Laboratory staff who set up PCR reactions work for hours with enzymes and samples that spoil when warm. Crushed ice melts, wets the ware and lets tubes tip. They need a benchtop cold station that holds a PCR plate, tubes and a reagent reservoir. It is charged overnight in a freezer at −20 °C and needs neither ice nor a socket at the bench. Users carry it with both hands, load it from above, and wipe it with 70% ethanol or dilute bleach. The reservoir comes with the station and is thrown away after use. It keeps two reagents apart: one for eight pipette tips, one for four, at 9 mm pitch.

| Item | Target or limit |
|---|---|
| Volume | 5,000 a year |
| Room in the freezer drawer, station empty | 240 × 190 × 50 mm |
| Mass, charged, without ware | 1.0 kg at most |
| Cold time | samples at 0 to 6 °C for 3 h on a 22 °C bench, after 10 min standing |
| Skirted 96-well plate, SBS | 127.76 × 85.48 mm; pitch 9; wells 6.0 across above a 17° cone 11 long |
| 1.5 ml tubes, also round-ended 2 ml | 8 or more; 10.8 across, 39 long, rim 13 |
| 2 ml cryovials | 6 or more; 12.4 across, 48 high |
| 0.5 ml tubes | 4 or more; 7.9 across, 30 long, last 13 tapering to 3 |
| Reservoir | 50 ml or more |
| Cap pressed shut on a seated tube | 70 N |
| Hand leaning on plate or reservoir seat | 100 N, sinking under 1 mm |
| Sideways push while pipetting | 4 N without sliding |
| Life | 100 freezes without damage |
| Factory cost, tools included | aim €15 |

---

**Three hours of cold in one kilogram**

1. *Heat to absorb.* Surface lets heat in, so I keep the body smaller than the drawer allows. At about 210 × 170 × 45 mm it has 0.07 m² of top and sides. At 7 W/m²K and 22 K it takes in about 11 W, and an insulated underside perhaps 2 W more. Three hours at 13 W is 140 kJ.

2. *Cold store: a water gel that melts near 0 °C.* At about 300 J/g, 140 kJ needs 470 g. I fill 560 g, which stores 168 kJ. A solid aluminium block at the full 1.0 kg, warming from −20 to 6 °C, takes up 1,000 × 0.9 × 26 = 23 kJ, or half an hour.

3. *The gel goes round the wells, not under them.* A loose gel pack under a rack is easy to replace. But 470 ml over 236 × 186 mm is 10.7 mm thick, 11.7 frozen. With two 1 mm skins, a 2 mm tray floor and a 1.5 mm well bottom, that leaves under 33 mm of the 50 for the wells, and the pack would touch only their tips. So the station is one hollow, sealed body with its wells hanging into the gel.

**Fitting the ware into 240 × 190**

4. *Tubes at the sides.* The minimum tube count needs 8 × 16.5 + 6 × 17.5 + 4 × 14.5 = 295 mm of row, so two rows. Behind the plate they would make the depth 85.5 + 78 (reservoir) + 34 = 197.5 mm, which fits the drawer only turned sideways, and the user would reach over the plate for every tube. I put them in two raised side rails, which also give the hands something to lift by. The plate stands between them at the back and the reservoir in front. The right rail is 27.5 wide; the left is 27.5 in front and 46 at the back. The station is 210 × 172 × 45 mm, including a 2 mm ledge along the front foot.

**Seats that centre and cool**

5. *Tube wells.* All have 0.5° draft and a 0.5 mm lead-in.
   - Nine large wells: 11.6 at the mouth, about 11.0 at the floor, 35.5 deep. They stay straight because round-ended 2 ml tubes use them too.
   - Eight cryovial wells: 13.3 at the mouth, 32 deep.
   - Five small wells: 8.4 at the mouth, 27 deep, ending in the tube's own cone.
   - Well walls are about 1 mm, to pass heat; floors are 1.5 mm.

6. *Plate block.* Ninety-six conical seats, 6.2 at the mouth and 12.5 deep, match the plate's 17° cones. The plate rests on its cones with its skirt 5.3 mm above the deck. The block is hollow, so gel rises between the cones.

7. *Reservoir cradle.* A flat trough 46 mm wide and 97 long strands 4.5 ml at 1 mm depth; a shallow V strands about 0.25 ml. The trough therefore has a V floor and lies on two gel-filled wedges with stepped slopes, 94 mm long. Its flange hangs 0.5 mm off the floor, so the slopes carry it.

**Room for the ice**

8. *A foam liner.* Freezing swells 560 ml of gel by 9%, or 50 ml. Free air is the simple answer. But 169 ml of it, under about 100 cm² of roof between the wells, would lie some 17 mm deep and leave the plate's cones dry. I shut the air in closed-cell foam, 185.5 × 162 × 6 mm, on the base. The ice squeezes it by 50/169 = 30%. The cold gas then gives 253/293/0.7 − 1 = 0.23 bar; the foam's own stiffness adds to that, so I design for 0.4 bar. The liner also insulates the underside.

9. *Twenty ties.* Held only at its rim, a 2.5 mm base spanning 206 × 166 would see about 0.38 × 0.04 × 166² / 2.5² = 67 MPa, and polypropylene yields near 25. Crossed posts run from the shell to the base, 45 mm apart at most. The most loaded one holds about 40 × 37 mm of base, or 59 N; I count 70 N, because a continuous plate loads its inner supports more. Its foot, two crossed blades of 8 × 1.2 mm, has 17.8 mm², so it sees 4 MPa. The ties also join the floor, deck and plate block to the base, so that shell and base bend as one box under a leaning hand. Their shoulders nip the liner by 0.5 mm.

**Closing it for good**

10. *Material.* Shell, base and plug are polypropylene, in a cold-impact copolymer: plain homopolymer is brittle at −20 °C, and alcohol can craze ABS. One resin also lets all three weld.

11. *Rim joint.* A gasket would need screws round some 750 mm of rim and could leak as the pressure cycles. A hot plate welds the rim and all tie ends at once, because they share one plane 5.6 mm above the bench. On the shell's side the plate needs raised lands, since the foam stands prouder than the tie ends.

12. *Fill port.* A 12 mm hole passes an 8 mm nozzle and lets air out round it. It sits beside the liner's end, flush with the base's inner face. A 20 mm plug is spin-welded into a recess and stays 1 mm above the bench.

13. *Feet.* Two EPDM discs in front, 12 × 3 mm, and one EPDM strip along the back edge, 180 × 12 × 3 mm, are pressed into barbed rings, since glue holds poorly on polypropylene. With discs at the back too, 70 mm from the middle, the plate's rear edge would lie 9.7 mm behind them and a leaning hand would tip the station: 100 N × 9.7 mm = 970 N mm against 8.3 N × 64 mm = 530, as the fuller rear puts the weight an estimated 12 mm behind the middle. The strip's outer side lies 82 mm from the middle.

**Making 5,000 a year**

- Shell: injection moulded, straight pull, with 118 well pins. A 35.5 mm well has about 13 times the area of its mouth, so formed sheet would thin too far. Outer walls are 2 mm with 1° draft; the block and wedges are cored from below.
- Base and plug: injection moulded. Rim, ties and base ribs carry 0.8 mm of melt stock on each side; the plug's rib is moulded tall and narrow.
- Liner and feet: cut from sheet with steel-rule dies.
- Reservoir: thermoformed in HIPS and trimmed. The cost aim decides this: a throwaway piece gets a one-sided tool. It asks for draft, radii and a single skin.
- Bought: gel ingredients. Plate, tubes and vials are the user's standard ware.

**Order of assembly**

1. Check the shell for pinholes; set it upside down.
2. Lay the liner over the ties, on their shoulders.
3. Weld on the base while all faces are dry; shave the outer bead.
4. Leak-test through the port.
5. Tilt it with the port's side up, and run in 560 g of warm gel.
6. Wipe the recess and spin-weld the plug.
7. Press in the feet; weigh.
8. The user loads the ware from above.

**Check against the brief**

| Target | Verdict |
|---|---|
| 5,000 a year | met: 5,000 / 52 = 96 a week, each one shot per mould and one hot-plate weld |
| Drawer room | met: 210 × 172 × 45 mm |
| Mass | met: about 850 g |
| Overnight charge at −20 °C | to be tested |
| Cold time | 3 h to be tested, also in the tip of a 1.5 ml tube and in the plate, where air can part the sample from the gel; 168 kJ / 13 W = 3.6 h. Missed at the start: to reach 0 °C the gel needs 560 × 2.1 × 20 = 24 kJ, and in 10 min it takes in at most 13 W × 42/22 × 600 s = 15 kJ. Question to the buyer: may the station stand longer, for a time to be measured? |
| Plate | met as drawn: 6.2 mm seats at pitch 9, 4.6 mm clear of the nearer rail. Whether all 96 cones seat hangs on the shell's shrinkage over 99 mm, to be measured on the first mouldings and corrected in the tool |
| Tubes | met: 9 large, 8 cryovials, 5 small |
| Reservoir | met: about 60 ml to the divider's top; pocket floors 67 and 29 mm long for tip rows of 63 and 27 |
| 70 N on a tube | to be tested; the smallest well wall, at a small well's tip, has 18 mm² and sees 4 MPa, but floor bending is unproven |
| 100 N on a seat | to be tested at the middle of each seat, where shell and base span between the feet, 6 mm further than with discs at the back. At the plate's rear edge, 3.7 mm behind the foot strip, the station doesn't tip: 100 N × 3.7 mm = 370 N mm against 8.3 N × 70 mm = 580; how far the strip's rubber lets it tilt is to be tested |
| 4 N sideways | to be tested; 8.3 N × 0.6 friction = 5 N |
| 100 freezes | to be tested, above all the liner's recovery |
| Cleaning | met for the station by its polypropylene; the HIPS reservoir is not for alcohol |
| €15 | not costed; served by one resin, one weld for rim and ties, die-cut liner and feet, and the formed reservoir |

Trade-offs I accept:

- The sealed body must never be autoclaved; heat would burst it. DO NOT AUTOCLAVE is moulded into the top of the left rail, beside the small wells, in letters 3.7 mm high and 0.4 mm deep that the tubes leave in view.
- Straight large wells leave a wide air gap round the tip of a 1.5 ml tube.
- The plate overhangs the back by 0.7 mm.
- An estimated 12 ml of air stays in after filling and can gather round the tops of the plate's cones.
- The trough lies along the plate's rows of twelve, so filling a column of eight means turning the pipette.
- Two of the small tubes' caps can meet a neighbour before they lie flat.
- A 1.5 ml cap opened toward the plate lies about 11 mm over its edge; it has to be shut, or the tube turned, before the plate is lifted.

Open point, which the model below doesn't settle:

- Standing time: samples loaded before the gel has warmed to 0 °C can freeze, and ten minutes are too short for that. Release waits for the buyer's answer.

design.py (build123d, millimetres) builds the pieces and their assembly, and ends with product, the parts list, where each made piece names the folder of its shop programs. Its other words: bodies: what moves as one, the first standing still; joins: how the copies of a body hold; joints: a tree, each at 0 in the pose drawn; order: each copy with the way it comes from, and how far; show: about six seconds of the product at work; carries: the load of its use; yearly: how many are made in a year; spec: the ratings, loads, sizes and flows of such a product; fills: oil, gas, sand, potting or vacuum in a vessel, not drawn.

FILE: design.py
"""Gel-filled benchtop cold station, loaded with a PCR plate, a reservoir, cryovials and snap-cap tubes."""
from math import radians, tan

from build123d import *


# Shell
LENGTH, WIDTH, HEIGHT = 210, 170, 45
RIM_Z = 5.6  # the plane in which the base is welded on
CORNER_R, EDGE_R, DRAFT = 9, 1.2, 1
WALL, WELL_WALL, WELL_BOTTOM, ROOT_R = 2, 1, 1.5, 0.5
FLOOR_Z, DECK_Z, DECK_Y = 17, 27, 2
RAIL_W, VIAL_RAIL_W, VIAL_RAIL_Y = 27.5, 46, -1.5
LEDGE_L, LEDGE_OUT, LEDGE_Z = 150, 2, 15.5

# Wells in the rails
WELL_X, WELL_DRAFT, LEAD_IN = 91, 0.5, 0.5
LARGE_BORE, LARGE_PITCH = 11.6, 16.5  # standard hole for 1.5 and 2 ml microtubes
SMALL_BORE, SMALL_PITCH, SMALL_Y = 8.4, 14.5, -9.5  # standard 8.1 hole for 0.5 ml microtubes, plus its draft
VIAL_BORE, VIAL_PITCH, VIAL_Y, VIAL_COLUMNS = 13.3, 17.5, 13, 20  # standard hole for 2 ml cryovials
LARGE_FLOOR, SMALL_FLOOR, VIAL_FLOOR = 9.5, 18, 13  # height of the well floors
LARGE_ROUND, SMALL_ROUND, VIAL_ROUND = 3, 0.2, 0.6  # their corner radii
SMALL_CONE, SMALL_CONE_ANGLE = 13, 10.5  # follows the 0.5 ml tube; the large wells are straight, for round-ended 2 ml tubes too
LARGE_WELLS = [(WELL_X, (4 - i) * LARGE_PITCH) for i in range(9)]
SMALL_WELLS = [(-WELL_X, SMALL_Y - i * SMALL_PITCH) for i in range(5)]
VIAL_WELLS = [(-WELL_X + c * VIAL_COLUMNS, VIAL_Y + i * VIAL_PITCH) for c in range(2) for i in range(4)]
WELLS = [(LARGE_BORE, LARGE_FLOOR, LARGE_ROUND, 0, LARGE_WELLS), (SMALL_BORE, SMALL_FLOOR, SMALL_ROUND, SMALL_CONE, SMALL_WELLS),
         (VIAL_BORE, VIAL_FLOOR, VIAL_ROUND, 0, VIAL_WELLS)]

# Warning beside the small wells: the strokes of each letter run through points on a grid, 2 steps wide and 4 high
WARNING, WARNING_AT, LETTER_PITCH, LETTER_STEP = "DO NOT AUTOCLAVE", (-82.1, -38.5), 4, (1.2, 0.8)
STROKE_W, STROKE_SINK = 0.5, 0.4
LETTERS = {" ": [], "A": ["00 03 14 23 20", "02 22"], "C": ["24 04 00 20"], "D": ["00 04 14 23 21 10 00"], "E": ["24 04 00 20", "02 22"],
           "L": ["04 00 20"], "N": ["00 04 20 24"], "O": ["00 04 24 20 00"], "T": ["04 24", "14 10"], "U": ["04 00 20 24"], "V": ["04 10 24"]}

# Plate block: SBS 96-well grid, cones of 17 degrees for 0.2 ml PCR wells
BLOCK_AT, PITCH, COLUMNS, ROWS = (9.5, 43), 9, 12, 8
SLEEVE_D, SLEEVE_PROUD, BLOCK_MARGIN = 8.6, 0.5, 3
CONE_MOUTH, CONE_DEPTH, CONE_ANGLE = 6.2, 12.5, 8.5
GRID_L, GRID_W = (COLUMNS - 1) * PITCH, (ROWS - 1) * PITCH

# Cradle: the stepped slope of a wedge, outward from the middle and up from the floor
CRADLE_AT, CRADLE_L, CRADLE_W, CRADLE_DRAFT = (1, -42.5), 94, 58, 5
SLOPE = [(2, 0), (13, 7.5), (13.2, 9), (22, 15), (22.3, 17.5), (25, 20.5), (25.2, 22)]

# Base, plug and feet
BASE_Z, BASE_T, BASE_DRAFT = 2, 2.5, 2
BASE_TOP = BASE_Z + BASE_T
MELT, BEAD_H = 0.8, RIM_Z - BASE_TOP  # stock on each weld face of shell and base, and the bead that the weld makes of it
BEAD_W = WALL * MELT / BEAD_H
FOOT_D, FOOT_H, FEET_AT = 12, 3, [(-90, -70), (90, -70)]
STRIP_AT, STRIP_L = (0, 76), 180  # the rear foot, as wide and high as the discs; it reaches back far enough for a hand on the plate's rear edge
RING_D, RING_H, FOOT_GRIP, FOOT_BARB = 15, 1, 0.4, 5
PORT_AT, PORT_D, PORT_SINK, PORT_TAPER = (WELL_X, LARGE_PITCH / 2), 12, 1, 2
PLUG_D, PLUG_T, PLUG_PLAY, PLUG_RIB_D = 20, 1.5, 0.15, 16
RIB_MOULDED, RIB_WELDED = (1.2, 1.25), (3, 0.5)  # width and height of the plug's weld rib

# Ties: cross-shaped posts from the shell to the base, under the floor, the plate block, the deck and two vial wells
TIE_W, TIE_T, TIE_SHOULDER, TIE_TURN = 8, 1.2, 15, 45
FLOOR_TIE_PITCH, FLOOR_TIE_Y, DECK_TIE_X = 34, -8, 70
BLOCK_TIE_X = [BLOCK_AT[0] + n * PITCH for n in (-4, 0, 4)]
TIES = [*[(n * FLOOR_TIE_PITCH, y) for n in range(-2, 3) for y in (CRADLE_AT[1], FLOOR_TIE_Y)],
        *[(x, BLOCK_AT[1] + n * PITCH) for x in (*BLOCK_TIE_X, DECK_TIE_X) for n in (-2, 2)], *VIAL_WELLS[5::2]]

# The air for freezing is shut in the liner's cells: the gel swells by 50 ml and squeezes the liner's 169 ml by 30% at most.
GEL_LITRES, FREEZING_BAR = 0.56, 0.4
LINER_T, LINER_NIP, LINER_GAP, LINER_HOLE, LINER_R = 6, 0.5, 2, 11, 5  # its edges keep clear of the hot plate
LINER_LEFT, LINER_RIGHT = WALL + LINER_GAP - LENGTH / 2, 84.5  # it leaves a channel under the large wells, which leads air to the port
LINER_W = WIDTH - 2 * (WALL + LINER_GAP)

# Reservoir, 50 ml
SKIN, STEP_PLAY, FLANGE_GAP = 0.7, 0.6, 0.5  # the trough lies on the wedges, clear of their steps, with the flange off the floor
FLANGE_L, FLANGE_W, FLANGE_R = 146, 78, 13
TRAY_L, TRAY_W, TRAY_H, TRAY_DRAFT, TRAY_EDGE = 125, 63.5, 25, 7, 1.4
TRAY_Z = FLOOR_Z + FLANGE_GAP
LUG_OUT, LUG_L, LUG_W, LUG_R, HEEL_OUT, HEEL_H = 2, 19, 16, 10, 3, 4
RIB_W, RIB_H, RIB_R, RIB_PITCH, RIB_BEVEL, END_RIB_W = 17.5, 19, 7, 21.5, 35, 25
TROUGH_L, TROUGH_W = 109, 46.5
KEEL_W, KEEL_Z = 14, 0.2  # a shallower V between the wedges gathers the last reagent
END_SLOPE, DIVIDER_DRAFT = 7, 4  # the pockets' floors take eight and four tips at 9 mm pitch
DIVIDER_X, DIVIDER_T, DIVIDER_H = 19, 2.8, 22
SPOUT_R, SPOUT_L, SPOUT_RISE = 3, 18, 28

# Skirted PCR plate, SBS footprint
PLATE_L, PLATE_W, PLATE_H, PLATE_FLANGE, PLATE_BODY, PLATE_T = 127.76, 85.48, 14.35, 2.41, (123.5, 81.5), 1
PCR_D, PCR_CONE, PCR_TIP_Z, PCR_RIM_D, PCR_RIM_H, PCR_WALL = 6, 11, 1, 7.4, 0.8, 0.3
PLATE_Z = HEIGHT - (CONE_MOUTH - PCR_D) / 2 / tan(radians(CONE_ANGLE)) - PCR_CONE - PCR_TIP_Z

# Snap-cap tubes: body, rim, length, cone, tip, reach of the thumb tab, reach of the hinge
LARGE_TUBE = (10.8, 13, 39, 18, 4, 10, 9.5)
SMALL_TUBE = (7.9, 10, 30, SMALL_CONE, 3, 7, 6.8)
TUBE_RIM, LID_T, STRAP_T = 1.2, 1, 0.4
TUBE_WALL, LID_PLUG, LID_GRIP = 0.8, 2.2, 0.1
LARGE_TURNS = [0, 0, 8, 8, 0, 0, -18, -12, 0]
SMALL_TURNS = [-65, -25, 10, 55, 90]

# Cryovial, 2 ml, with an inside thread
VIAL_D, VIAL_H, VIAL_WALL = 12.4, 48, 1.2
THREAD_D, THREAD_L, THREAD_PITCH = 10, 4, 2
VIAL_CAP_D, VIAL_CAP_H, VIAL_COLLAR = 11.6, 9, 1.5
CODER_D, CODER_T, DISH_D, DISH_H = 9.2, 1.6, 7.5, 0.6
VIAL_CAP_Z = VIAL_H - VIAL_CAP_H

CORNERS = [(-1, -1), (1, -1), (1, 1), (-1, 1)]
UP, DOWN = (Align.CENTER, Align.CENTER, Align.MIN), (Align.CENTER, Align.CENTER, Align.MAX)


def footprint(inset):
    """The outline of the shell at its rim, with the front ledge."""
    with BuildSketch() as plan:
        RectangleRounded(LENGTH - 2 * inset, WIDTH - 2 * inset, CORNER_R - inset)
        with Locations((0, -WIDTH / 2 - LEDGE_OUT + inset)):
            Rectangle(LEDGE_L - 2 * inset, CORNER_R, align=(Align.CENTER, Align.MIN))
    return plan.sketch


def terrace(corners, top, inset, radius=0):
    """A drafted block that rises from the rim, with a rounded top edge."""
    with BuildPart() as block:
        with BuildSketch(Plane.XY.offset(RIM_Z)) as plan:
            Polygon(*corners, align=None)
            if inset:
                offset(amount=-inset, kind=Kind.INTERSECTION)
            if radius:
                fillet(plan.vertices(), radius - inset)
        extrude(amount=top - inset - RIM_Z, taper=DRAFT)
        fillet(block.edges().group_by(Axis.Z)[-1], EDGE_R)
    return block.part


def wedge(inset):
    """One side of the V cradle; with an inset, the gel pocket under it."""
    toe, crest, back = SLOPE[0][0], SLOPE[-1][1], CRADLE_W / 2
    with BuildPart() as block:
        with BuildSketch(Plane.YZ):
            Polygon((toe, -3 * WALL), (back + WALL, -3 * WALL), (back + WALL, crest), *SLOPE[::-1], align=None)
            if inset:
                offset(amount=-inset, kind=Kind.INTERSECTION)
        extrude(amount=CRADLE_L / 2, both=True)
        with BuildSketch(Plane.XY.offset(-WALL)):
            Rectangle(CRADLE_L - 2 * inset, CRADLE_W - 2 * inset)
        extrude(amount=crest + WALL, taper=CRADLE_DRAFT, mode=Mode.INTERSECT)
    return block.part


def station_form(inset):
    """Rails, floor, deck, ledge and wedges as one solid; with an inset of one wall, the room for the gel."""
    x, y = LENGTH / 2, WIDTH / 2
    left = [(-x, -y), (RAIL_W - x, -y), (RAIL_W - x, VIAL_RAIL_Y), (VIAL_RAIL_W - x, VIAL_RAIL_Y), (VIAL_RAIL_W - x, y), (-x, y)]
    box = lambda half, front, back: [(-half, front), (half, front), (half, back), (-half, back)]
    with BuildPart() as form:
        add(terrace(left, HEIGHT, inset, CORNER_R))
        add(terrace([(x - RAIL_W, -y), (x, -y), (x, y), (x - RAIL_W, y)], HEIGHT, inset, CORNER_R))
        add(terrace(box(WELL_X, -y, y), FLOOR_Z, inset))
        add(terrace(box(WELL_X, DECK_Y, y), DECK_Z, inset))
        fillet([edge for edge in form.edges() if edge.is_interior], EDGE_R + inset)
        add(terrace(box(LEDGE_L / 2, -y - LEDGE_OUT, 0), LEDGE_Z, inset))
        with Locations((*CRADLE_AT, FLOOR_Z)):
            with PolarLocations(0, 2):
                add(wedge(inset))
        if not inset:
            fillet([edge for edge in form.edges(Select.NEW) if edge.bounding_box().max.Z < FLOOR_Z + ROOT_R], EDGE_R)
    return form.part


def frustum(diameter, length, angle, tip_radius=0):
    """A cone that narrows downward from its mouth at the origin."""
    with BuildPart() as cone:
        Cone(diameter / 2 - length * tan(radians(angle)), diameter / 2, length, align=DOWN)
        if tip_radius:
            fillet(cone.edges().group_by(Axis.Z)[0], tip_radius)
    return cone.part


def bar(width, height, angle):
    """The frustum's like for the foot strip: a long block that narrows downward from its mouth at the origin."""
    with BuildPart() as block:
        with BuildSketch(Plane.XY.reverse()):
            Rectangle(STRIP_L - FOOT_D + width, width)
        extrude(amount=height, taper=angle)
    return block.part


def well(bore, depth, radius, cone):
    """A drafted well that hangs from its mouth at the origin, with a rounded floor or a conical end."""
    if not cone:
        return frustum(bore, depth, WELL_DRAFT, radius)
    with BuildPart() as hole:
        add(frustum(bore, depth - cone, WELL_DRAFT))
        with Locations((0, 0, cone - depth)):
            add(frustum(bore - 2 * (depth - cone) * tan(radians(WELL_DRAFT)), cone, SMALL_CONE_ANGLE, radius))
    return hole.part


def tie():
    """Two crossed blades that rise from the weld plane; their shoulders hold the liner down."""
    growth = lambda z: 2 * (HEIGHT - z) * tan(radians(WELL_DRAFT))
    with BuildPart() as post:
        for width, foot in (TIE_W, RIM_Z), (TIE_SHOULDER, BASE_TOP + LINER_T - LINER_NIP):
            for turn in TIE_TURN, -TIE_TURN:
                with BuildSketch(Plane.XY.offset(HEIGHT).reverse()):
                    Rectangle(width + growth(foot), TIE_T + growth(RIM_Z), rotation=turn)
                extrude(amount=HEIGHT - foot, taper=WELL_DRAFT)
    return post.part


def gel_room():
    """The hollow of the shell; the closed wells and the ties hang into it"""
    with BuildPart() as room:
        add(station_form(WALL))
        with BuildSketch(Plane.XY.offset(DECK_Z - WALL)):
            with Locations(BLOCK_AT):
                Rectangle(GRID_L + BLOCK_MARGIN, GRID_W + BLOCK_MARGIN)
        extrude(amount=HEIGHT - DECK_Z, taper=DRAFT)
        for bore, floor, radius, cone, centres in WELLS:
            with Locations([(x, y, HEIGHT) for x, y in centres]):
                add(well(bore + 2 * WELL_WALL, HEIGHT - floor + WELL_BOTTOM, radius + WELL_WALL, cone), mode=Mode.SUBTRACT)
        fillet([edge for edge in room.edges().group_by(Axis.Z)[-1] if edge.is_closed], ROOT_R)
        with Locations((*BLOCK_AT, HEIGHT)):
            with GridLocations(PITCH, PITCH, COLUMNS, ROWS):
                add(frustum(CONE_MOUTH + 2 * WELL_WALL, CONE_DEPTH + WELL_WALL, CONE_ANGLE), mode=Mode.SUBTRACT)
        with Locations(TIES):
            add(tie(), mode=Mode.SUBTRACT)
    return room.part


def weld_plan(bead=0):
    """The rim and the ends of the ties, where shell and base are welded; with a bead, as wide as the melt spreads."""
    with BuildSketch() as plan:
        add(footprint(0))
        add(footprint(WALL + bead), mode=Mode.SUBTRACT)
        with Locations(TIES):
            for turn in TIE_TURN, -TIE_TURN:
                Rectangle(TIE_W + bead / 2, TIE_T + bead / 2, rotation=turn)
    return plan.sketch


def warning():
    """The strokes of the warning, which runs backward along the left rail."""
    with BuildSketch() as words:
        for n, letter in enumerate(WARNING):
            middle = WARNING_AT[1] + (n - (len(WARNING) - 1) / 2) * LETTER_PITCH
            for stroke in LETTERS[letter]:
                points = [(WARNING_AT[0] - (int(up) - 2) * LETTER_STEP[1], middle + (int(along) - 1) * LETTER_STEP[0]) for along, up in stroke.split()]
                for (ax, ay), (bx, by) in zip(points, points[1:]):
                    scale = STROKE_W / 2 / ((bx - ax) ** 2 + (by - ay) ** 2) ** 0.5
                    u, v = (bx - ax) * scale, (by - ay) * scale
                    Polygon((ax - u - v, ay - v + u), (ax - u + v, ay - v - u), (bx + u + v, by + v - u), (bx + u - v, by + v + u), align=None)
    return words.sketch


def make_shell(welded=True):
    with BuildPart() as shell:
        add(station_form(0))
        # plate block: 96 sleeves, webbed together
        with BuildSketch(Plane.XY.offset(DECK_Z)):
            with Locations(BLOCK_AT):
                Rectangle(GRID_L + 2 * BLOCK_MARGIN, GRID_W + 2 * BLOCK_MARGIN)
        extrude(amount=HEIGHT - SLEEVE_PROUD - DECK_Z, taper=DRAFT)
        with Locations((*BLOCK_AT, HEIGHT)):
            with GridLocations(PITCH, PITCH, COLUMNS, ROWS):
                add(frustum(SLEEVE_D, HEIGHT - DECK_Z, -WELL_DRAFT))
        deck = shell.faces().filter_by(Plane.XY).filter_by_position(Axis.Z, DECK_Z - ROOT_R, DECK_Z + ROOT_R)[0]
        fillet(deck.inner_wires()[0].edges(), ROOT_R)
        add(gel_room(), mode=Mode.SUBTRACT)
        # the seats of the plate and the tubes
        with Locations((*BLOCK_AT, HEIGHT)):
            with GridLocations(PITCH, PITCH, COLUMNS, ROWS):
                add(frustum(CONE_MOUTH, CONE_DEPTH, CONE_ANGLE), mode=Mode.SUBTRACT)
        for bore, floor, radius, cone, centres in WELLS:
            with Locations([(x, y, HEIGHT) for x, y in centres]):
                add(well(bore, HEIGHT - floor, radius, cone), mode=Mode.SUBTRACT)
                add(frustum(bore + 2 * LEAD_IN, 2 * LEAD_IN, 45), mode=Mode.SUBTRACT)
        # the warning is sunk into the top of the left rail
        extrude(Pos(0, 0, HEIGHT) * warning(), STROKE_SINK, both=True, mode=Mode.SUBTRACT)
        # rim and ties end in their bead, or, as moulded, in their melt stock
        if welded:
            extrude(Pos(0, 0, RIM_Z) * weld_plan(BEAD_W), BEAD_H)
        else:
            extrude(Pos(0, 0, RIM_Z - MELT) * weld_plan(), MELT)
    return shell.part


def make_base(welded=True):
    # closes the shell from below
    with BuildPart() as base:
        extrude(Pos(0, 0, BASE_TOP) * footprint(0), -BASE_T, taper=BASE_DRAFT)
        fillet(base.edges().group_by(Axis.Z)[0], EDGE_R)
        # weld ribs under the shell's rim and under each tie: with their bead, or, as moulded, with their melt stock
        if welded:
            extrude(Pos(0, 0, BASE_TOP) * weld_plan(BEAD_W), BEAD_H)
        else:
            extrude(Pos(0, 0, BASE_TOP) * weld_plan(), BEAD_H + MELT)
        # the fill port ends flush with the inner face, so that the air leaves by it; its recess centres the plug
        with Locations(Location((*PORT_AT, BASE_Z), (180, 0, 0))):
            add(frustum(PLUG_D + 2 * PLUG_PLAY, PORT_SINK, PORT_TAPER), mode=Mode.SUBTRACT)
            add(frustum(PORT_D, BASE_T, PORT_TAPER), mode=Mode.SUBTRACT)
        # rings grip the feet, a long one the strip; each narrows toward its mouth, as a barb, and has a lead-in
        for centres, shape in (FEET_AT, frustum), ([STRIP_AT], bar):
            with Locations(centres):
                with Locations((0, 0, BASE_Z)):
                    add(shape(RING_D, RING_H, BASE_DRAFT))
                with Locations((0, 0, FOOT_H)):
                    add(shape(FOOT_D - FOOT_GRIP, FOOT_H, FOOT_BARB), mode=Mode.SUBTRACT)
                with Locations(Location((0, 0, BASE_Z - RING_H), (180, 0, 0))):
                    add(shape(FOOT_D + LEAD_IN, 2 * LEAD_IN, 45), mode=Mode.SUBTRACT)
    return base.part


def make_plug(weld_rib=RIB_WELDED):
    # its rib is spun down onto the floor of the port's recess, where it melts and spreads
    width, height = weld_rib
    with BuildPart() as plug:
        add(frustum(PLUG_D, PLUG_T, PORT_TAPER, ROOT_R))
        with BuildSketch():
            Circle((PLUG_RIB_D + width) / 2)
            Circle((PLUG_RIB_D - width) / 2, mode=Mode.SUBTRACT)
        extrude(amount=height)
    return plug.part


def make_liner():
    # insulates the gel from the bench and gives way to the ice, which grows from the wells down toward it
    with BuildPart() as liner:
        with BuildSketch():
            with Locations((LINER_LEFT, 0)):
                RectangleRounded(LINER_RIGHT - LINER_LEFT, LINER_W, LINER_R, align=(Align.MIN, Align.CENTER))
            with Locations(TIES):
                Circle(LINER_HOLE / 2, mode=Mode.SUBTRACT)
        extrude(amount=LINER_T)
    return liner.part


def make_foot():
    # a rubber disc, pressed into a ring under the base
    with BuildPart() as foot:
        Cylinder(FOOT_D / 2, FOOT_H, align=UP)
    return foot.part


def make_strip():
    # the rear foot, a rubber strip along the back edge
    with BuildPart() as strip:
        Box(STRIP_L, FOOT_D, FOOT_H, align=UP)
    return strip.part


def tray_block(grow, height, radius):
    """The reservoir's drafted outline, grown on all sides."""
    with BuildPart() as block:
        with BuildSketch():
            RectangleRounded(TRAY_L + 2 * grow, TRAY_W + 2 * grow, radius)
        extrude(amount=height, taper=TRAY_DRAFT)
    return block.part


def lugs(out, height, inset):
    """Four corners that stand out from the reservoir's wall."""
    with BuildPart() as corners:
        with BuildSketch():
            with GridLocations(TRAY_L + 2 * LUG_OUT, TRAY_W + 2 * LUG_OUT, 2, 2):
                Rectangle(2 * (LUG_L - inset), 2 * (LUG_W - inset))
        extrude(amount=height - inset, taper=TRAY_DRAFT / 2)
        add(tray_block(out - inset, TRAY_H, LUG_R - LUG_OUT + out - inset), mode=Mode.INTERSECT)
    return corners.part


def rib(width, inset):
    """An arched bulge that stiffens a wall which faces -y."""
    with BuildPart() as bulge:
        with BuildSketch(Plane.XZ.rotated((-TRAY_DRAFT, 0, 0)).offset(-SKIN)):
            RectangleRounded(width - 2 * inset, 2 * (RIB_H - inset), RIB_R - inset)
        extrude(amount=SKIN + LUG_OUT - inset, taper=RIB_BEVEL)
        fillet(bulge.faces().filter_by(GeomType.PLANE).sort_by(SortBy.AREA)[-2].edges(), LUG_OUT - inset)
        split(bisect_by=Plane.XY)
    return bulge.part


def trough(inset):
    """Two V pockets whose underside follows the stepped slopes of the cradle."""
    top = TRAY_H + 1
    toe, step = SLOPE[:2]
    rise = step[1] / (step[0] - toe[0])
    bilge = (KEEL_W / 2, (KEEL_W / 2 - toe[0]) * rise - FLANGE_GAP)
    side = [bilge, *[(y - STEP_PLAY, z - STEP_PLAY * rise - FLANGE_GAP) for y, z in SLOPE[1:4]], (TROUGH_W / 2, top)]
    end, lean = TROUGH_L / 2 + inset, top * tan(radians(END_SLOPE))
    foot = DIVIDER_T - 2 * inset + 2 * DIVIDER_H * tan(radians(DIVIDER_DRAFT))
    with BuildPart() as pocket:
        with BuildSketch(Plane.YZ):
            Polygon((0, KEEL_Z), *side, *[(-y, z) for y, z in side[::-1]], align=None)
            if inset < SKIN:
                offset(amount=inset - SKIN, kind=Kind.INTERSECTION)
        extrude(amount=end, both=True)
        with BuildSketch(Plane.XZ) as along:
            Polygon((lean - end, 0), (end - lean, 0), (end, top), (-end, top), align=None)
            with Locations((DIVIDER_X, 0)):
                Trapezoid(foot, DIVIDER_H - inset, 90 - DIVIDER_DRAFT, align=(Align.CENTER, Align.MIN), mode=Mode.SUBTRACT)
            fillet(along.vertices().group_by(Axis.Y)[1], TRAY_EDGE - inset)
        extrude(amount=TROUGH_W, both=True, mode=Mode.INTERSECT)
    return pocket.part


def reservoir_form(inset):
    """The solid under the reservoir's top face; with an inset of one skin, the solid under its lower face."""
    with BuildPart() as form:
        add(tray_block(-inset, TRAY_H - inset, LUG_R))
        add(lugs(LUG_OUT, TRAY_H, inset))
        add(trough(inset), mode=Mode.SUBTRACT)
        fillet(form.edges().group_by(Axis.Z)[-1], TRAY_EDGE - inset)
        add(lugs(HEEL_OUT, HEEL_H, inset))
        with PolarLocations(0, 2):
            with Locations([((i - 1.5) * RIB_PITCH, -TRAY_W / 2) for i in range(4)]):
                add(rib(RIB_W, inset))
            with Locations(Location((TRAY_L / 2, 0), 90)):
                add(rib(END_RIB_W, inset))
        # a pouring spout in each corner
        for sx, sy in CORNERS:
            lip = (sx * TROUGH_L / 2, sy * TROUGH_W / 2, TRAY_H)
            with Locations(Plane(lip, z_dir=(sx, sy, 2 ** 0.5 * tan(radians(SPOUT_RISE))))):
                Cylinder(SPOUT_R + inset, SPOUT_L, mode=Mode.SUBTRACT)
    return form.part


def make_reservoir():
    with BuildPart() as reservoir:
        with BuildSketch():
            RectangleRounded(FLANGE_L, FLANGE_W, FLANGE_R)
            Rectangle(TROUGH_L, TROUGH_W, mode=Mode.SUBTRACT)
        extrude(amount=SKIN)
        add(reservoir_form(0))
        add(reservoir_form(SKIN), mode=Mode.SUBTRACT)
    return reservoir.part


def make_plate():
    shoulder, top, r = PCR_TIP_Z + PCR_CONE, PLATE_H + PCR_RIM_H, PCR_D / 2
    tip = r - PCR_CONE * tan(radians(CONE_ANGLE))
    with BuildPart() as well:
        with BuildSketch(Plane.XZ):
            Polygon((0, PCR_TIP_Z), (tip, PCR_TIP_Z), (r, shoulder), (r, PLATE_H), (PCR_RIM_D / 2, PLATE_H), (PCR_RIM_D / 2, top), (r - PCR_WALL, top),
                    (r - PCR_WALL, shoulder), (tip - PCR_WALL, PCR_TIP_Z + PCR_WALL), (0, PCR_TIP_Z + PCR_WALL), align=None)
        revolve(axis=Axis.Z)
    with BuildPart() as plate:
        with BuildSketch():
            RectangleRounded(PLATE_L, PLATE_W, 3)
        extrude(amount=PLATE_FLANGE)
        with BuildSketch():
            RectangleRounded(*PLATE_BODY, 1.5)
        extrude(amount=PLATE_H)
        Box(PLATE_BODY[0] - 2 * PLATE_T, PLATE_BODY[1] - 2 * PLATE_T, PLATE_H - PLATE_T, align=UP, mode=Mode.SUBTRACT)
        # ribs inside the skirt, and gripper windows through it
        with Locations((0, 0, PLATE_H / 2)):
            with GridLocations(4 * PITCH, PLATE_BODY[1] - 4 * PLATE_T, 2, 2):
                Box(PLATE_T, 3 * PLATE_T, PLATE_H / 2, align=UP)
        with Locations((0, 0, PLATE_H - 4)):
            with GridLocations(6 * PITCH, PLATE_BODY[1], 2, 2):
                Box(4, 3 * PLATE_T, 3, align=UP, mode=Mode.SUBTRACT)
            with GridLocations(PLATE_BODY[0], 5 * PITCH, 2, 2):
                Box(3 * PLATE_T, 4, 3, align=UP, mode=Mode.SUBTRACT)
        with GridLocations(PITCH, PITCH, COLUMNS, ROWS):
            Cylinder(r, PLATE_H, align=UP, mode=Mode.SUBTRACT)
            add(well.part)
    return plate.part


def make_tube(d, rim, length, cone, tip, tab, hinge):
    """The origin is the middle of the mouth; the hinge lies toward -x."""
    r = d / 2
    with BuildPart() as tube:
        with BuildSketch(Plane.XZ):
            Polygon((0, -length), (tip / 2, -length), (r, cone - length), (r, -TUBE_RIM), (rim / 2, -TUBE_RIM), (rim / 2, 0), (r - TUBE_WALL, 0),
                    (r - TUBE_WALL, cone - length), (tip / 2 - TUBE_WALL, TUBE_WALL - length), (0, TUBE_WALL - length), align=None)
        revolve(axis=Axis.Z)
        # the fold of the living hinge is a round knuckle
        with BuildSketch(Plane.XZ):
            Polygon((-hinge, -LID_T), (-r, -LID_T), (-r, STRAP_T - LID_T), (-hinge, STRAP_T - LID_T), align=None)
            with Locations((-hinge, 0)):
                Circle(LID_T)
        extrude(amount=d / 6, both=True)
    return tube.part


def make_lid(d, rim, length, cone, tip, tab, hinge):
    """The tube's snap cap, with its thumb tab, sealing plug and half of the hinge."""
    bore = d / 2 - TUBE_WALL
    with BuildPart() as lid:
        with BuildSketch():
            with BuildLine():
                ThreePointArc((0, rim / 2), (-rim / 2, 0), (0, -rim / 2))
                EllipticalCenterArc((0, 0), tab, rim / 2, start_angle=-90, arc_size=180)
            make_face()
        extrude(amount=LID_T)
        with BuildSketch(Plane.XZ):
            Polygon((-hinge, LID_T - STRAP_T), (-d / 2, LID_T - STRAP_T), (-d / 2, LID_T), (-hinge, LID_T), align=None)
            with Locations((-hinge, 0)):
                Circle(LID_T, mode=Mode.SUBTRACT)
        extrude(amount=d / 6, both=True)
        with BuildSketch(Plane.XZ):
            Polygon((bore - TUBE_WALL, -LID_PLUG), (bore - STRAP_T, -LID_PLUG), (bore + LID_GRIP, -LID_PLUG / 2), (bore + LID_GRIP, 0), (bore - TUBE_WALL, 0), align=None)
        revolve(axis=Axis.Z)
    return lid.part


def make_vial():
    r = VIAL_D / 2
    with BuildPart() as vial:
        with BuildSketch(Plane.XZ):
            Polygon((0, 0), (r - VIAL_ROUND, 0), (r, VIAL_ROUND), (r, VIAL_CAP_Z), (THREAD_D / 2, VIAL_CAP_Z), (THREAD_D / 2, r), (0, VIAL_WALL), align=None)
        revolve(axis=Axis.Z)
    return vial.part


def make_vial_cap():
    """Its shoulder seals on the vial's mouth."""
    with BuildPart() as cap:
        Cylinder(VIAL_CAP_D / 2, VIAL_CAP_H, align=UP)
        Cylinder(VIAL_D / 2, VIAL_COLLAR, align=UP)
        with Locations((0, 0, -THREAD_L)):
            Cylinder(THREAD_D / 2, THREAD_L, align=UP)
        with Locations((0, 0, VIAL_WALL - THREAD_L)):
            Cylinder(THREAD_D / 2 - VIAL_WALL, THREAD_L + VIAL_CAP_H, align=UP, mode=Mode.SUBTRACT)
        with Locations((0, 0, VIAL_CAP_H - CODER_T)):
            Cylinder(CODER_D / 2, CODER_T, align=UP, mode=Mode.SUBTRACT)
    return cap.part


def make_coder():
    """The coloured, dished disc that is pressed into a vial's cap."""
    with BuildPart() as coder:
        Cylinder(CODER_D / 2 + 0.02, CODER_T, align=UP)
        with Locations((0, 0, CODER_T)):
            add(frustum(DISH_D, DISH_H, 45), mode=Mode.SUBTRACT)
    return coder.part


LARGE_AT = [Location((x, y, LARGE_FLOOR + LARGE_TUBE[2]), (0, 0, a)) for (x, y), a in zip(LARGE_WELLS, LARGE_TURNS)]
SMALL_AT = [Location((x, y, SMALL_FLOOR + SMALL_TUBE[2]), (0, 0, a)) for (x, y), a in zip(SMALL_WELLS, SMALL_TURNS)]
VIAL_AT = [Pos(x, y, VIAL_FLOOR) for x, y in VIAL_WELLS]

if __name__ == "__main__":
    large, large_lid, small, small_lid = make_tube(*LARGE_TUBE), make_lid(*LARGE_TUBE), make_tube(*SMALL_TUBE), make_lid(*SMALL_TUBE)
    foot, vial, vial_cap, coder = make_foot(), make_vial(), make_vial_cap(), make_coder()
    assembly = Compound(children=[
        Location() * make_shell(),  # Shell-1
        Location() * make_base(),  # Base-1
        Pos(0, 0, BASE_TOP) * make_liner(),  # Liner-1
        Pos(*PORT_AT, BASE_Z + PORT_SINK - RIB_WELDED[1]) * make_plug(),  # Fill plug-1
        *[Pos(*at, 0) * foot for at in FEET_AT],  # Foot
        Pos(*STRIP_AT, 0) * make_strip(),  # Foot strip-1
        Pos(*CRADLE_AT, TRAY_Z) * make_reservoir(),  # Reservoir-1
        Pos(*BLOCK_AT, PLATE_Z) * make_plate(),  # PCR plate-1
        *[at * vial for at in VIAL_AT],  # Cryovial
        *[at * Pos(0, 0, VIAL_CAP_Z) * vial_cap for at in VIAL_AT],  # Vial cap
        *[at * Pos(0, 0, VIAL_H - CODER_T) * coder for at in VIAL_AT[:4]],  # Blue cap insert
        *[at * Pos(0, 0, VIAL_H - CODER_T) * coder for at in VIAL_AT[4:]],  # Red cap insert
        LARGE_AT[0] * large,  # Clear large tube-1
        LARGE_AT[0] * large_lid,  # Clear large cap-1
        LARGE_AT[1] * large,  # Clear large tube-2
        LARGE_AT[1] * large_lid,  # Clear large cap-2
        LARGE_AT[2] * large,  # Black large tube-1
        LARGE_AT[2] * large_lid,  # Black large cap-1
        LARGE_AT[3] * large,  # Pink large tube-1
        LARGE_AT[3] * large_lid,  # Pink large cap-1
        LARGE_AT[4] * large,  # Amber large tube-1
        LARGE_AT[4] * large_lid,  # Amber large cap-1
        LARGE_AT[5] * large,  # Clear large tube-3
        LARGE_AT[5] * large_lid,  # Clear large cap-3
        LARGE_AT[6] * large,  # Purple large tube-1
        LARGE_AT[6] * large_lid,  # Purple large cap-1
        LARGE_AT[7] * large,  # Natural large tube-1
        LARGE_AT[7] * large_lid,  # Natural large cap-1
        LARGE_AT[8] * large,  # Green large tube-1
        LARGE_AT[8] * large_lid,  # Green large cap-1
        SMALL_AT[0] * small,  # Amber small tube-1
        SMALL_AT[0] * small_lid,  # Amber small cap-1
        SMALL_AT[1] * small,  # Clear small tube-1
        SMALL_AT[1] * small_lid,  # Clear small cap-1
        SMALL_AT[2] * small,  # Violet small tube-1
        SMALL_AT[2] * small_lid,  # Violet small cap-1
        SMALL_AT[3] * small,  # Yellow small tube-1
        SMALL_AT[3] * small_lid,  # Yellow small cap-1
        SMALL_AT[4] * small,  # Green small tube-1
        SMALL_AT[4] * small_lid,  # Green small cap-1
    ])

BLUE = "#0cb0dc plastic"
TINTS = {"Clear": "clear", "Black": "black plastic", "Pink": "#e2b4d8 plastic", "Amber": "#e6c478 plastic", "Purple": "#b455c4 plastic",
         "Natural": "#b4d2c8 plastic", "Green": "#5cd6b4 plastic", "Violet": "#aa96dc plastic", "Yellow": "#a0e088 plastic"}
# Each snap-cap tube: colour and size, its number in that colour, its place, its sizes
TUBES = [(f"{tint} {size}", tints[:i + 1].count(tint), at, sizes)
         for size, tints, places, sizes in (("large", "Clear Clear Black Pink Amber Clear Purple Natural Green".split(), LARGE_AT, LARGE_TUBE),
                                            ("small", "Amber Clear Violet Yellow Green".split(), SMALL_AT, SMALL_TUBE))
         for i, (tint, at) in enumerate(zip(tints, places))]
CODERS = [f"{colour} cap insert-{n}" for colour in ("Blue", "Red") for n in range(1, 5)]
LIFT, LID_SWING, CAP_TURN = 40, 180, 360 * THREAD_L / THREAD_PITCH
CROWDED = {10: 168, 13: 145}  # in their wells these two caps meet a neighbour before they lie flat
THUMB_TAB = (LARGE_AT[6] * Pos(LARGE_TUBE[5] - 1, 0, LID_T / 2)).position
SMALL_TAB = (SMALL_AT[2] * Pos(SMALL_TUBE[5] - 0.5, 0, LID_T / 2)).position
CAP_SIDE = (VIAL_AT[4] * Pos(VIAL_CAP_D / 2, 0, VIAL_H - VIAL_CAP_H / 2)).position
PLATE_SIDE = [BLOCK_AT[0], BLOCK_AT[1] - PLATE_BODY[1] / 2, PLATE_Z + PLATE_H / 2]
TRAY_SIDE = [CRADLE_AT[0], CRADLE_AT[1] - TRAY_W / 2 + 3, TRAY_Z + TRAY_H - 3]
Z, DOWNWARD = [0, 0, 1], [0, 0, -1]


def ware(name, finish, **more):
    return {"bought": name, "material": "PP medical", "finish": finish, "prop": True, **more}


def lifts_out(body, at):
    return {"name": body, "type": "slide", "on": "station", "moves": body, "at": at, "axis": Z, "range": [0, LIFT], "loose": True}


def take_out(name, joint, copy, at, weight):
    return {"act": name, "joint": joint, "from": 0, "to": LIFT, "grip": copy, "at": at, "hold": "Shell-1", "by": [],
            "curve": [[0, 0], [0.5, weight], [LIFT, weight]], "source": "worked"}


def put_in(name, joint, copy, at, weight):
    return take_out(name, joint, copy, at, weight) | {"from": LIFT, "to": 0, "curve": [[LIFT, -weight], [0.5, -weight], [0, 0]]}


def thread(male, top):
    return [{"male": male, "d": THREAD_D, "pitch": THREAD_PITCH, "from": [0, 0, top], "to": [0, 0, top - THREAD_L]}]


pieces = {
    # shell, base and plug are drawn as welded, and moulded with melt stock; they are of a cold-impact PP copolymer
    "Shell": {"folder": "shell", "material": "PP", "finish": BLUE, "set": True},
    "Base": {"folder": "base", "material": "PP", "finish": BLUE, "set": True},
    "Fill plug": {"folder": "plug", "material": "PP", "finish": BLUE, "set": True},
    "Liner": {"folder": "liner", "material": "foam", "finish": "white foam"},  # soft closed-cell polyethylene, cross-linked
    "Foot": {"folder": "foot", "material": "rubber EPDM", "finish": "black rubber"},
    "Foot strip": {"folder": "strip", "material": "rubber EPDM", "finish": "black rubber"},
    "Reservoir": {"folder": "reservoir", "material": "HIPS", "finish": "white plastic"},
    "PCR plate": ware("skirted 96-well PCR plate", "clear"),
    "Cryovial": ware("cryovial 2 ml with screw cap", "clear", threads=thread(False, VIAL_CAP_Z)),
    "Vial cap": ware("cryovial 2 ml with screw cap", "#dce4e8 plastic", threads=thread(True, 0)),
    "Blue cap insert": ware("cryovial cap insert, blue", "#1040b0 plastic"),
    "Red cap insert": ware("cryovial cap insert, red", "#f83c3c plastic"),
}
bodies = {"station": ["Shell-1"], "plate": ["PCR plate-1"], "reservoir": ["Reservoir-1"]}
joints = [lifts_out("plate", [*BLOCK_AT, HEIGHT]), lifts_out("reservoir", [*CRADLE_AT, FLOOR_Z])]
loading = [{"put": ["Reservoir-1"], "from": Z, "travel": 40}, {"put": ["PCR plate-1"], "from": Z, "travel": 30}]
for n, ((x, y), insert) in enumerate(zip(VIAL_WELLS, CODERS), 1):
    bodies |= {f"vial {n}": [f"Cryovial-{n}"], f"vial cap {n}": [f"Vial cap-{n}", insert]}
    joints += [lifts_out(f"vial {n}", [x, y, HEIGHT]),
               {"name": f"vial cap {n}", "type": "screw", "on": f"vial {n}", "moves": f"vial cap {n}", "at": [x, y, VIAL_FLOOR + VIAL_CAP_Z], "axis": Z,
                "pitch": THREAD_PITCH, "range": [0, CAP_TURN], "comes_out": True}]
    loading += [{"put": [f"Cryovial-{n}", f"Vial cap-{n}"], "from": Z, "travel": 40}, {"put": [insert], "from": Z, "travel": 10}]
for n, (kind, number, at, sizes) in enumerate(TUBES, 1):
    tube, cap = f"{kind} tube-{number}", f"{kind} cap-{number}"
    tint, size = kind.split()
    pieces[f"{kind} tube"] = pieces[f"{kind} cap"] = ware(f"snap-cap microtube {1.5 if size == 'large' else 0.5} ml, {tint.lower()}", TINTS[tint])
    bodies |= {f"tube {n}": [tube], f"snap cap {n}": [cap]}
    joints += [lifts_out(f"tube {n}", at.position),
               {"name": f"snap cap {n}", "type": "hinge", "on": f"tube {n}", "moves": f"snap cap {n}", "at": (at * Pos(-sizes[-1], 0)).position,
                "axis": -at.y_axis.direction, "range": [0, CROWDED.get(n, LID_SWING)], "holds_by": [cap, tube]}]
    loading += [{"put": [tube, cap], "from": Z, "travel": 40}]
FEET = ["Foot-1", "Foot-2", "Foot strip-1"]

product = {
    "name": "Benchtop cold station for a PCR plate, tubes and a reservoir",
    "yearly": 5000,
    "pieces": pieces,
    "bodies": bodies,
    # the plug is spin-welded; one hot-plate weld takes the rim and all ties, with shell and base located in the welder's nests
    # the rim's outer bead is shaved flush; all the melt is drawn in the inner one
    "joins": [["Shell-1", "Base-1", "weld"], ["Fill plug-1", "Base-1", "weld"],
              *[[foot, "Base-1", "press"] for foot in FEET], *[[insert, f"Vial cap-{n}", "press"] for n, insert in enumerate(CODERS, 1)]],
    "joints": joints,
    "fills": [{"in": "Shell-1", "of": "water gel", "litres": GEL_LITRES}, {"in": "Reservoir-1", "of": "water", "litres": 0.05}],
    "carries": [{"on": ["Shell-1"], "newtons": 50}],
    # built upside down; before the plug, the gel runs in warm through an 8 mm nozzle in the port, and the air leaves round it; the user loads the ware
    "order": [{"put": ["Shell-1"]}, {"put": ["Liner-1"], "from": DOWNWARD, "travel": 20}, {"put": ["Base-1"], "from": DOWNWARD, "travel": 20},
              {"put": ["Fill plug-1"], "from": DOWNWARD, "travel": 15}, {"put": FEET, "from": DOWNWARD, "travel": 10}, *loading],
    "show": [{"move": {"plate": 30, "reservoir": 30}, "seconds": 1}, {"move": {"plate": 0, "reservoir": 0}, "seconds": 1},
             {"move": {"tube 7": LIFT, "tube 12": LIFT, "vial 5": LIFT}, "seconds": 1}, {"move": {"tube 7": 0, "tube 12": 0, "vial 5": 0}, "seconds": 1},
             {"move": {"snap cap 7": LID_SWING, "vial cap 5": CAP_TURN}, "seconds": 1}, {"move": {"snap cap 7": 0, "vial cap 5": 0}, "seconds": 1}],
    "spec": {
        "size": [LENGTH, WIDTH + LEDGE_OUT, None],
        "grams": 975,  # loaded; the filled station alone weighs about 850
        "mates": [["Shell-1", "tube 0.2 hole"], ["Shell-1", "pitch 9"], ["Shell-1", "tube 1.5 hole"], ["Shell-1", "tube 0.5 hole"], ["Shell-1", "cryovial hole"],
                  ["PCR plate-1", "SBS plate"], ["PCR plate-1", "wells 96"], ["Cryovial-1", "cryovial"], ["Pink large tube-1", "tube 1.5"], ["Violet small tube-1", "tube 0.5"]],
        # a cap pressed shut on a tube in its well, a hand that leans on the plate block or the cradle, and the frozen gel
        "loads": [{"on": "Shell-1", "newtons": 70, "way": DOWNWARD, "at": [*LARGE_WELLS[4], LARGE_FLOOR]},
                  {"on": "Shell-1", "newtons": 100, "way": DOWNWARD, "at": [*BLOCK_AT, HEIGHT]},
                  {"on": "Shell-1", "newtons": 100, "way": DOWNWARD, "at": [*CRADLE_AT, FLOOR_Z]},
                  {"in": "Shell-1", "bar": FREEZING_BAR}],
        "wetted": ["Reservoir-1", "PCR plate-1", "Cryovial-1", "Pink large tube-1", "Violet small tube-1"],
        "meets": ["water", "ethanol", "bleach"],
        "range_c": [-25, 40],
        "acts": [
            {"act": "lift", "mate": "bench", "grip": "Shell-1", "at": [LENGTH / 2 - 0.5, -WIDTH / 2 + CORNER_R, 35], "by": [], "curve": [[0, 0], [1, 9.6], [100, 9.6]], "source": "worked"},
            put_in("plate into sleeves", "plate", "PCR plate-1", PLATE_SIDE, 0.2),
            put_in("reservoir into cradle", "reservoir", "Reservoir-1", TRAY_SIDE, 0.7),
            {"act": "snap cap open", "joint": "snap cap 7", "from": 0, "to": LID_SWING, "grip": "Purple large cap-1", "at": THUMB_TAB, "hold": "Purple large tube-1",
             "by": [["Purple large cap-1", "Purple large tube-1"]], "curve": [[0, 0], [2, 15], [8, 8], [14, 0.5], [LID_SWING, 0.5]], "source": "usual values for such ware"},
            {"act": "snap cap close", "joint": "snap cap 7", "from": LID_SWING, "to": 0, "grip": "Purple large cap-1", "at": THUMB_TAB, "hold": "Purple large tube-1",
             "by": [["Purple large cap-1", "Purple large tube-1"]], "curve": [[LID_SWING, 0.5], [14, 0.5], [6, 18], [0, 20]], "source": "usual values for such ware"},
            {"act": "screw cap open", "joint": "vial cap 5", "from": 0, "to": CAP_TURN, "grip": "Vial cap-5", "at": CAP_SIDE, "hold": "Cryovial-5",
             "by": [["Vial cap-5", "Cryovial-5"]], "curve": [[0, 0], [5, 70], [40, 8], [CAP_TURN, 3]], "source": "usual values for such ware"},
            {"act": "screw cap close", "joint": "vial cap 5", "from": CAP_TURN, "to": 0, "grip": "Vial cap-5", "at": CAP_SIDE, "hold": "Cryovial-5",
             "by": [["Vial cap-5", "Cryovial-5"]], "curve": [[CAP_TURN, 3], [40, 8], [0, 140]], "source": "usual values for such ware"},
            take_out("tube from hole", "tube 7", "Purple large cap-1", THUMB_TAB, 0.01),
            take_out("small tube from hole", "tube 12", "Violet small cap-1", SMALL_TAB, 0.005),
            take_out("cryovial from hole", "vial 5", "Cryovial-5", [*VIAL_WELLS[4], VIAL_FLOOR + VIAL_CAP_Z - 3], 0.025),
            take_out("plate from sleeves", "plate", "PCR plate-1", PLATE_SIDE, 0.2),
            take_out("reservoir from cradle", "reservoir", "Reservoir-1", TRAY_SIDE, 0.7),
        ],
    },
}
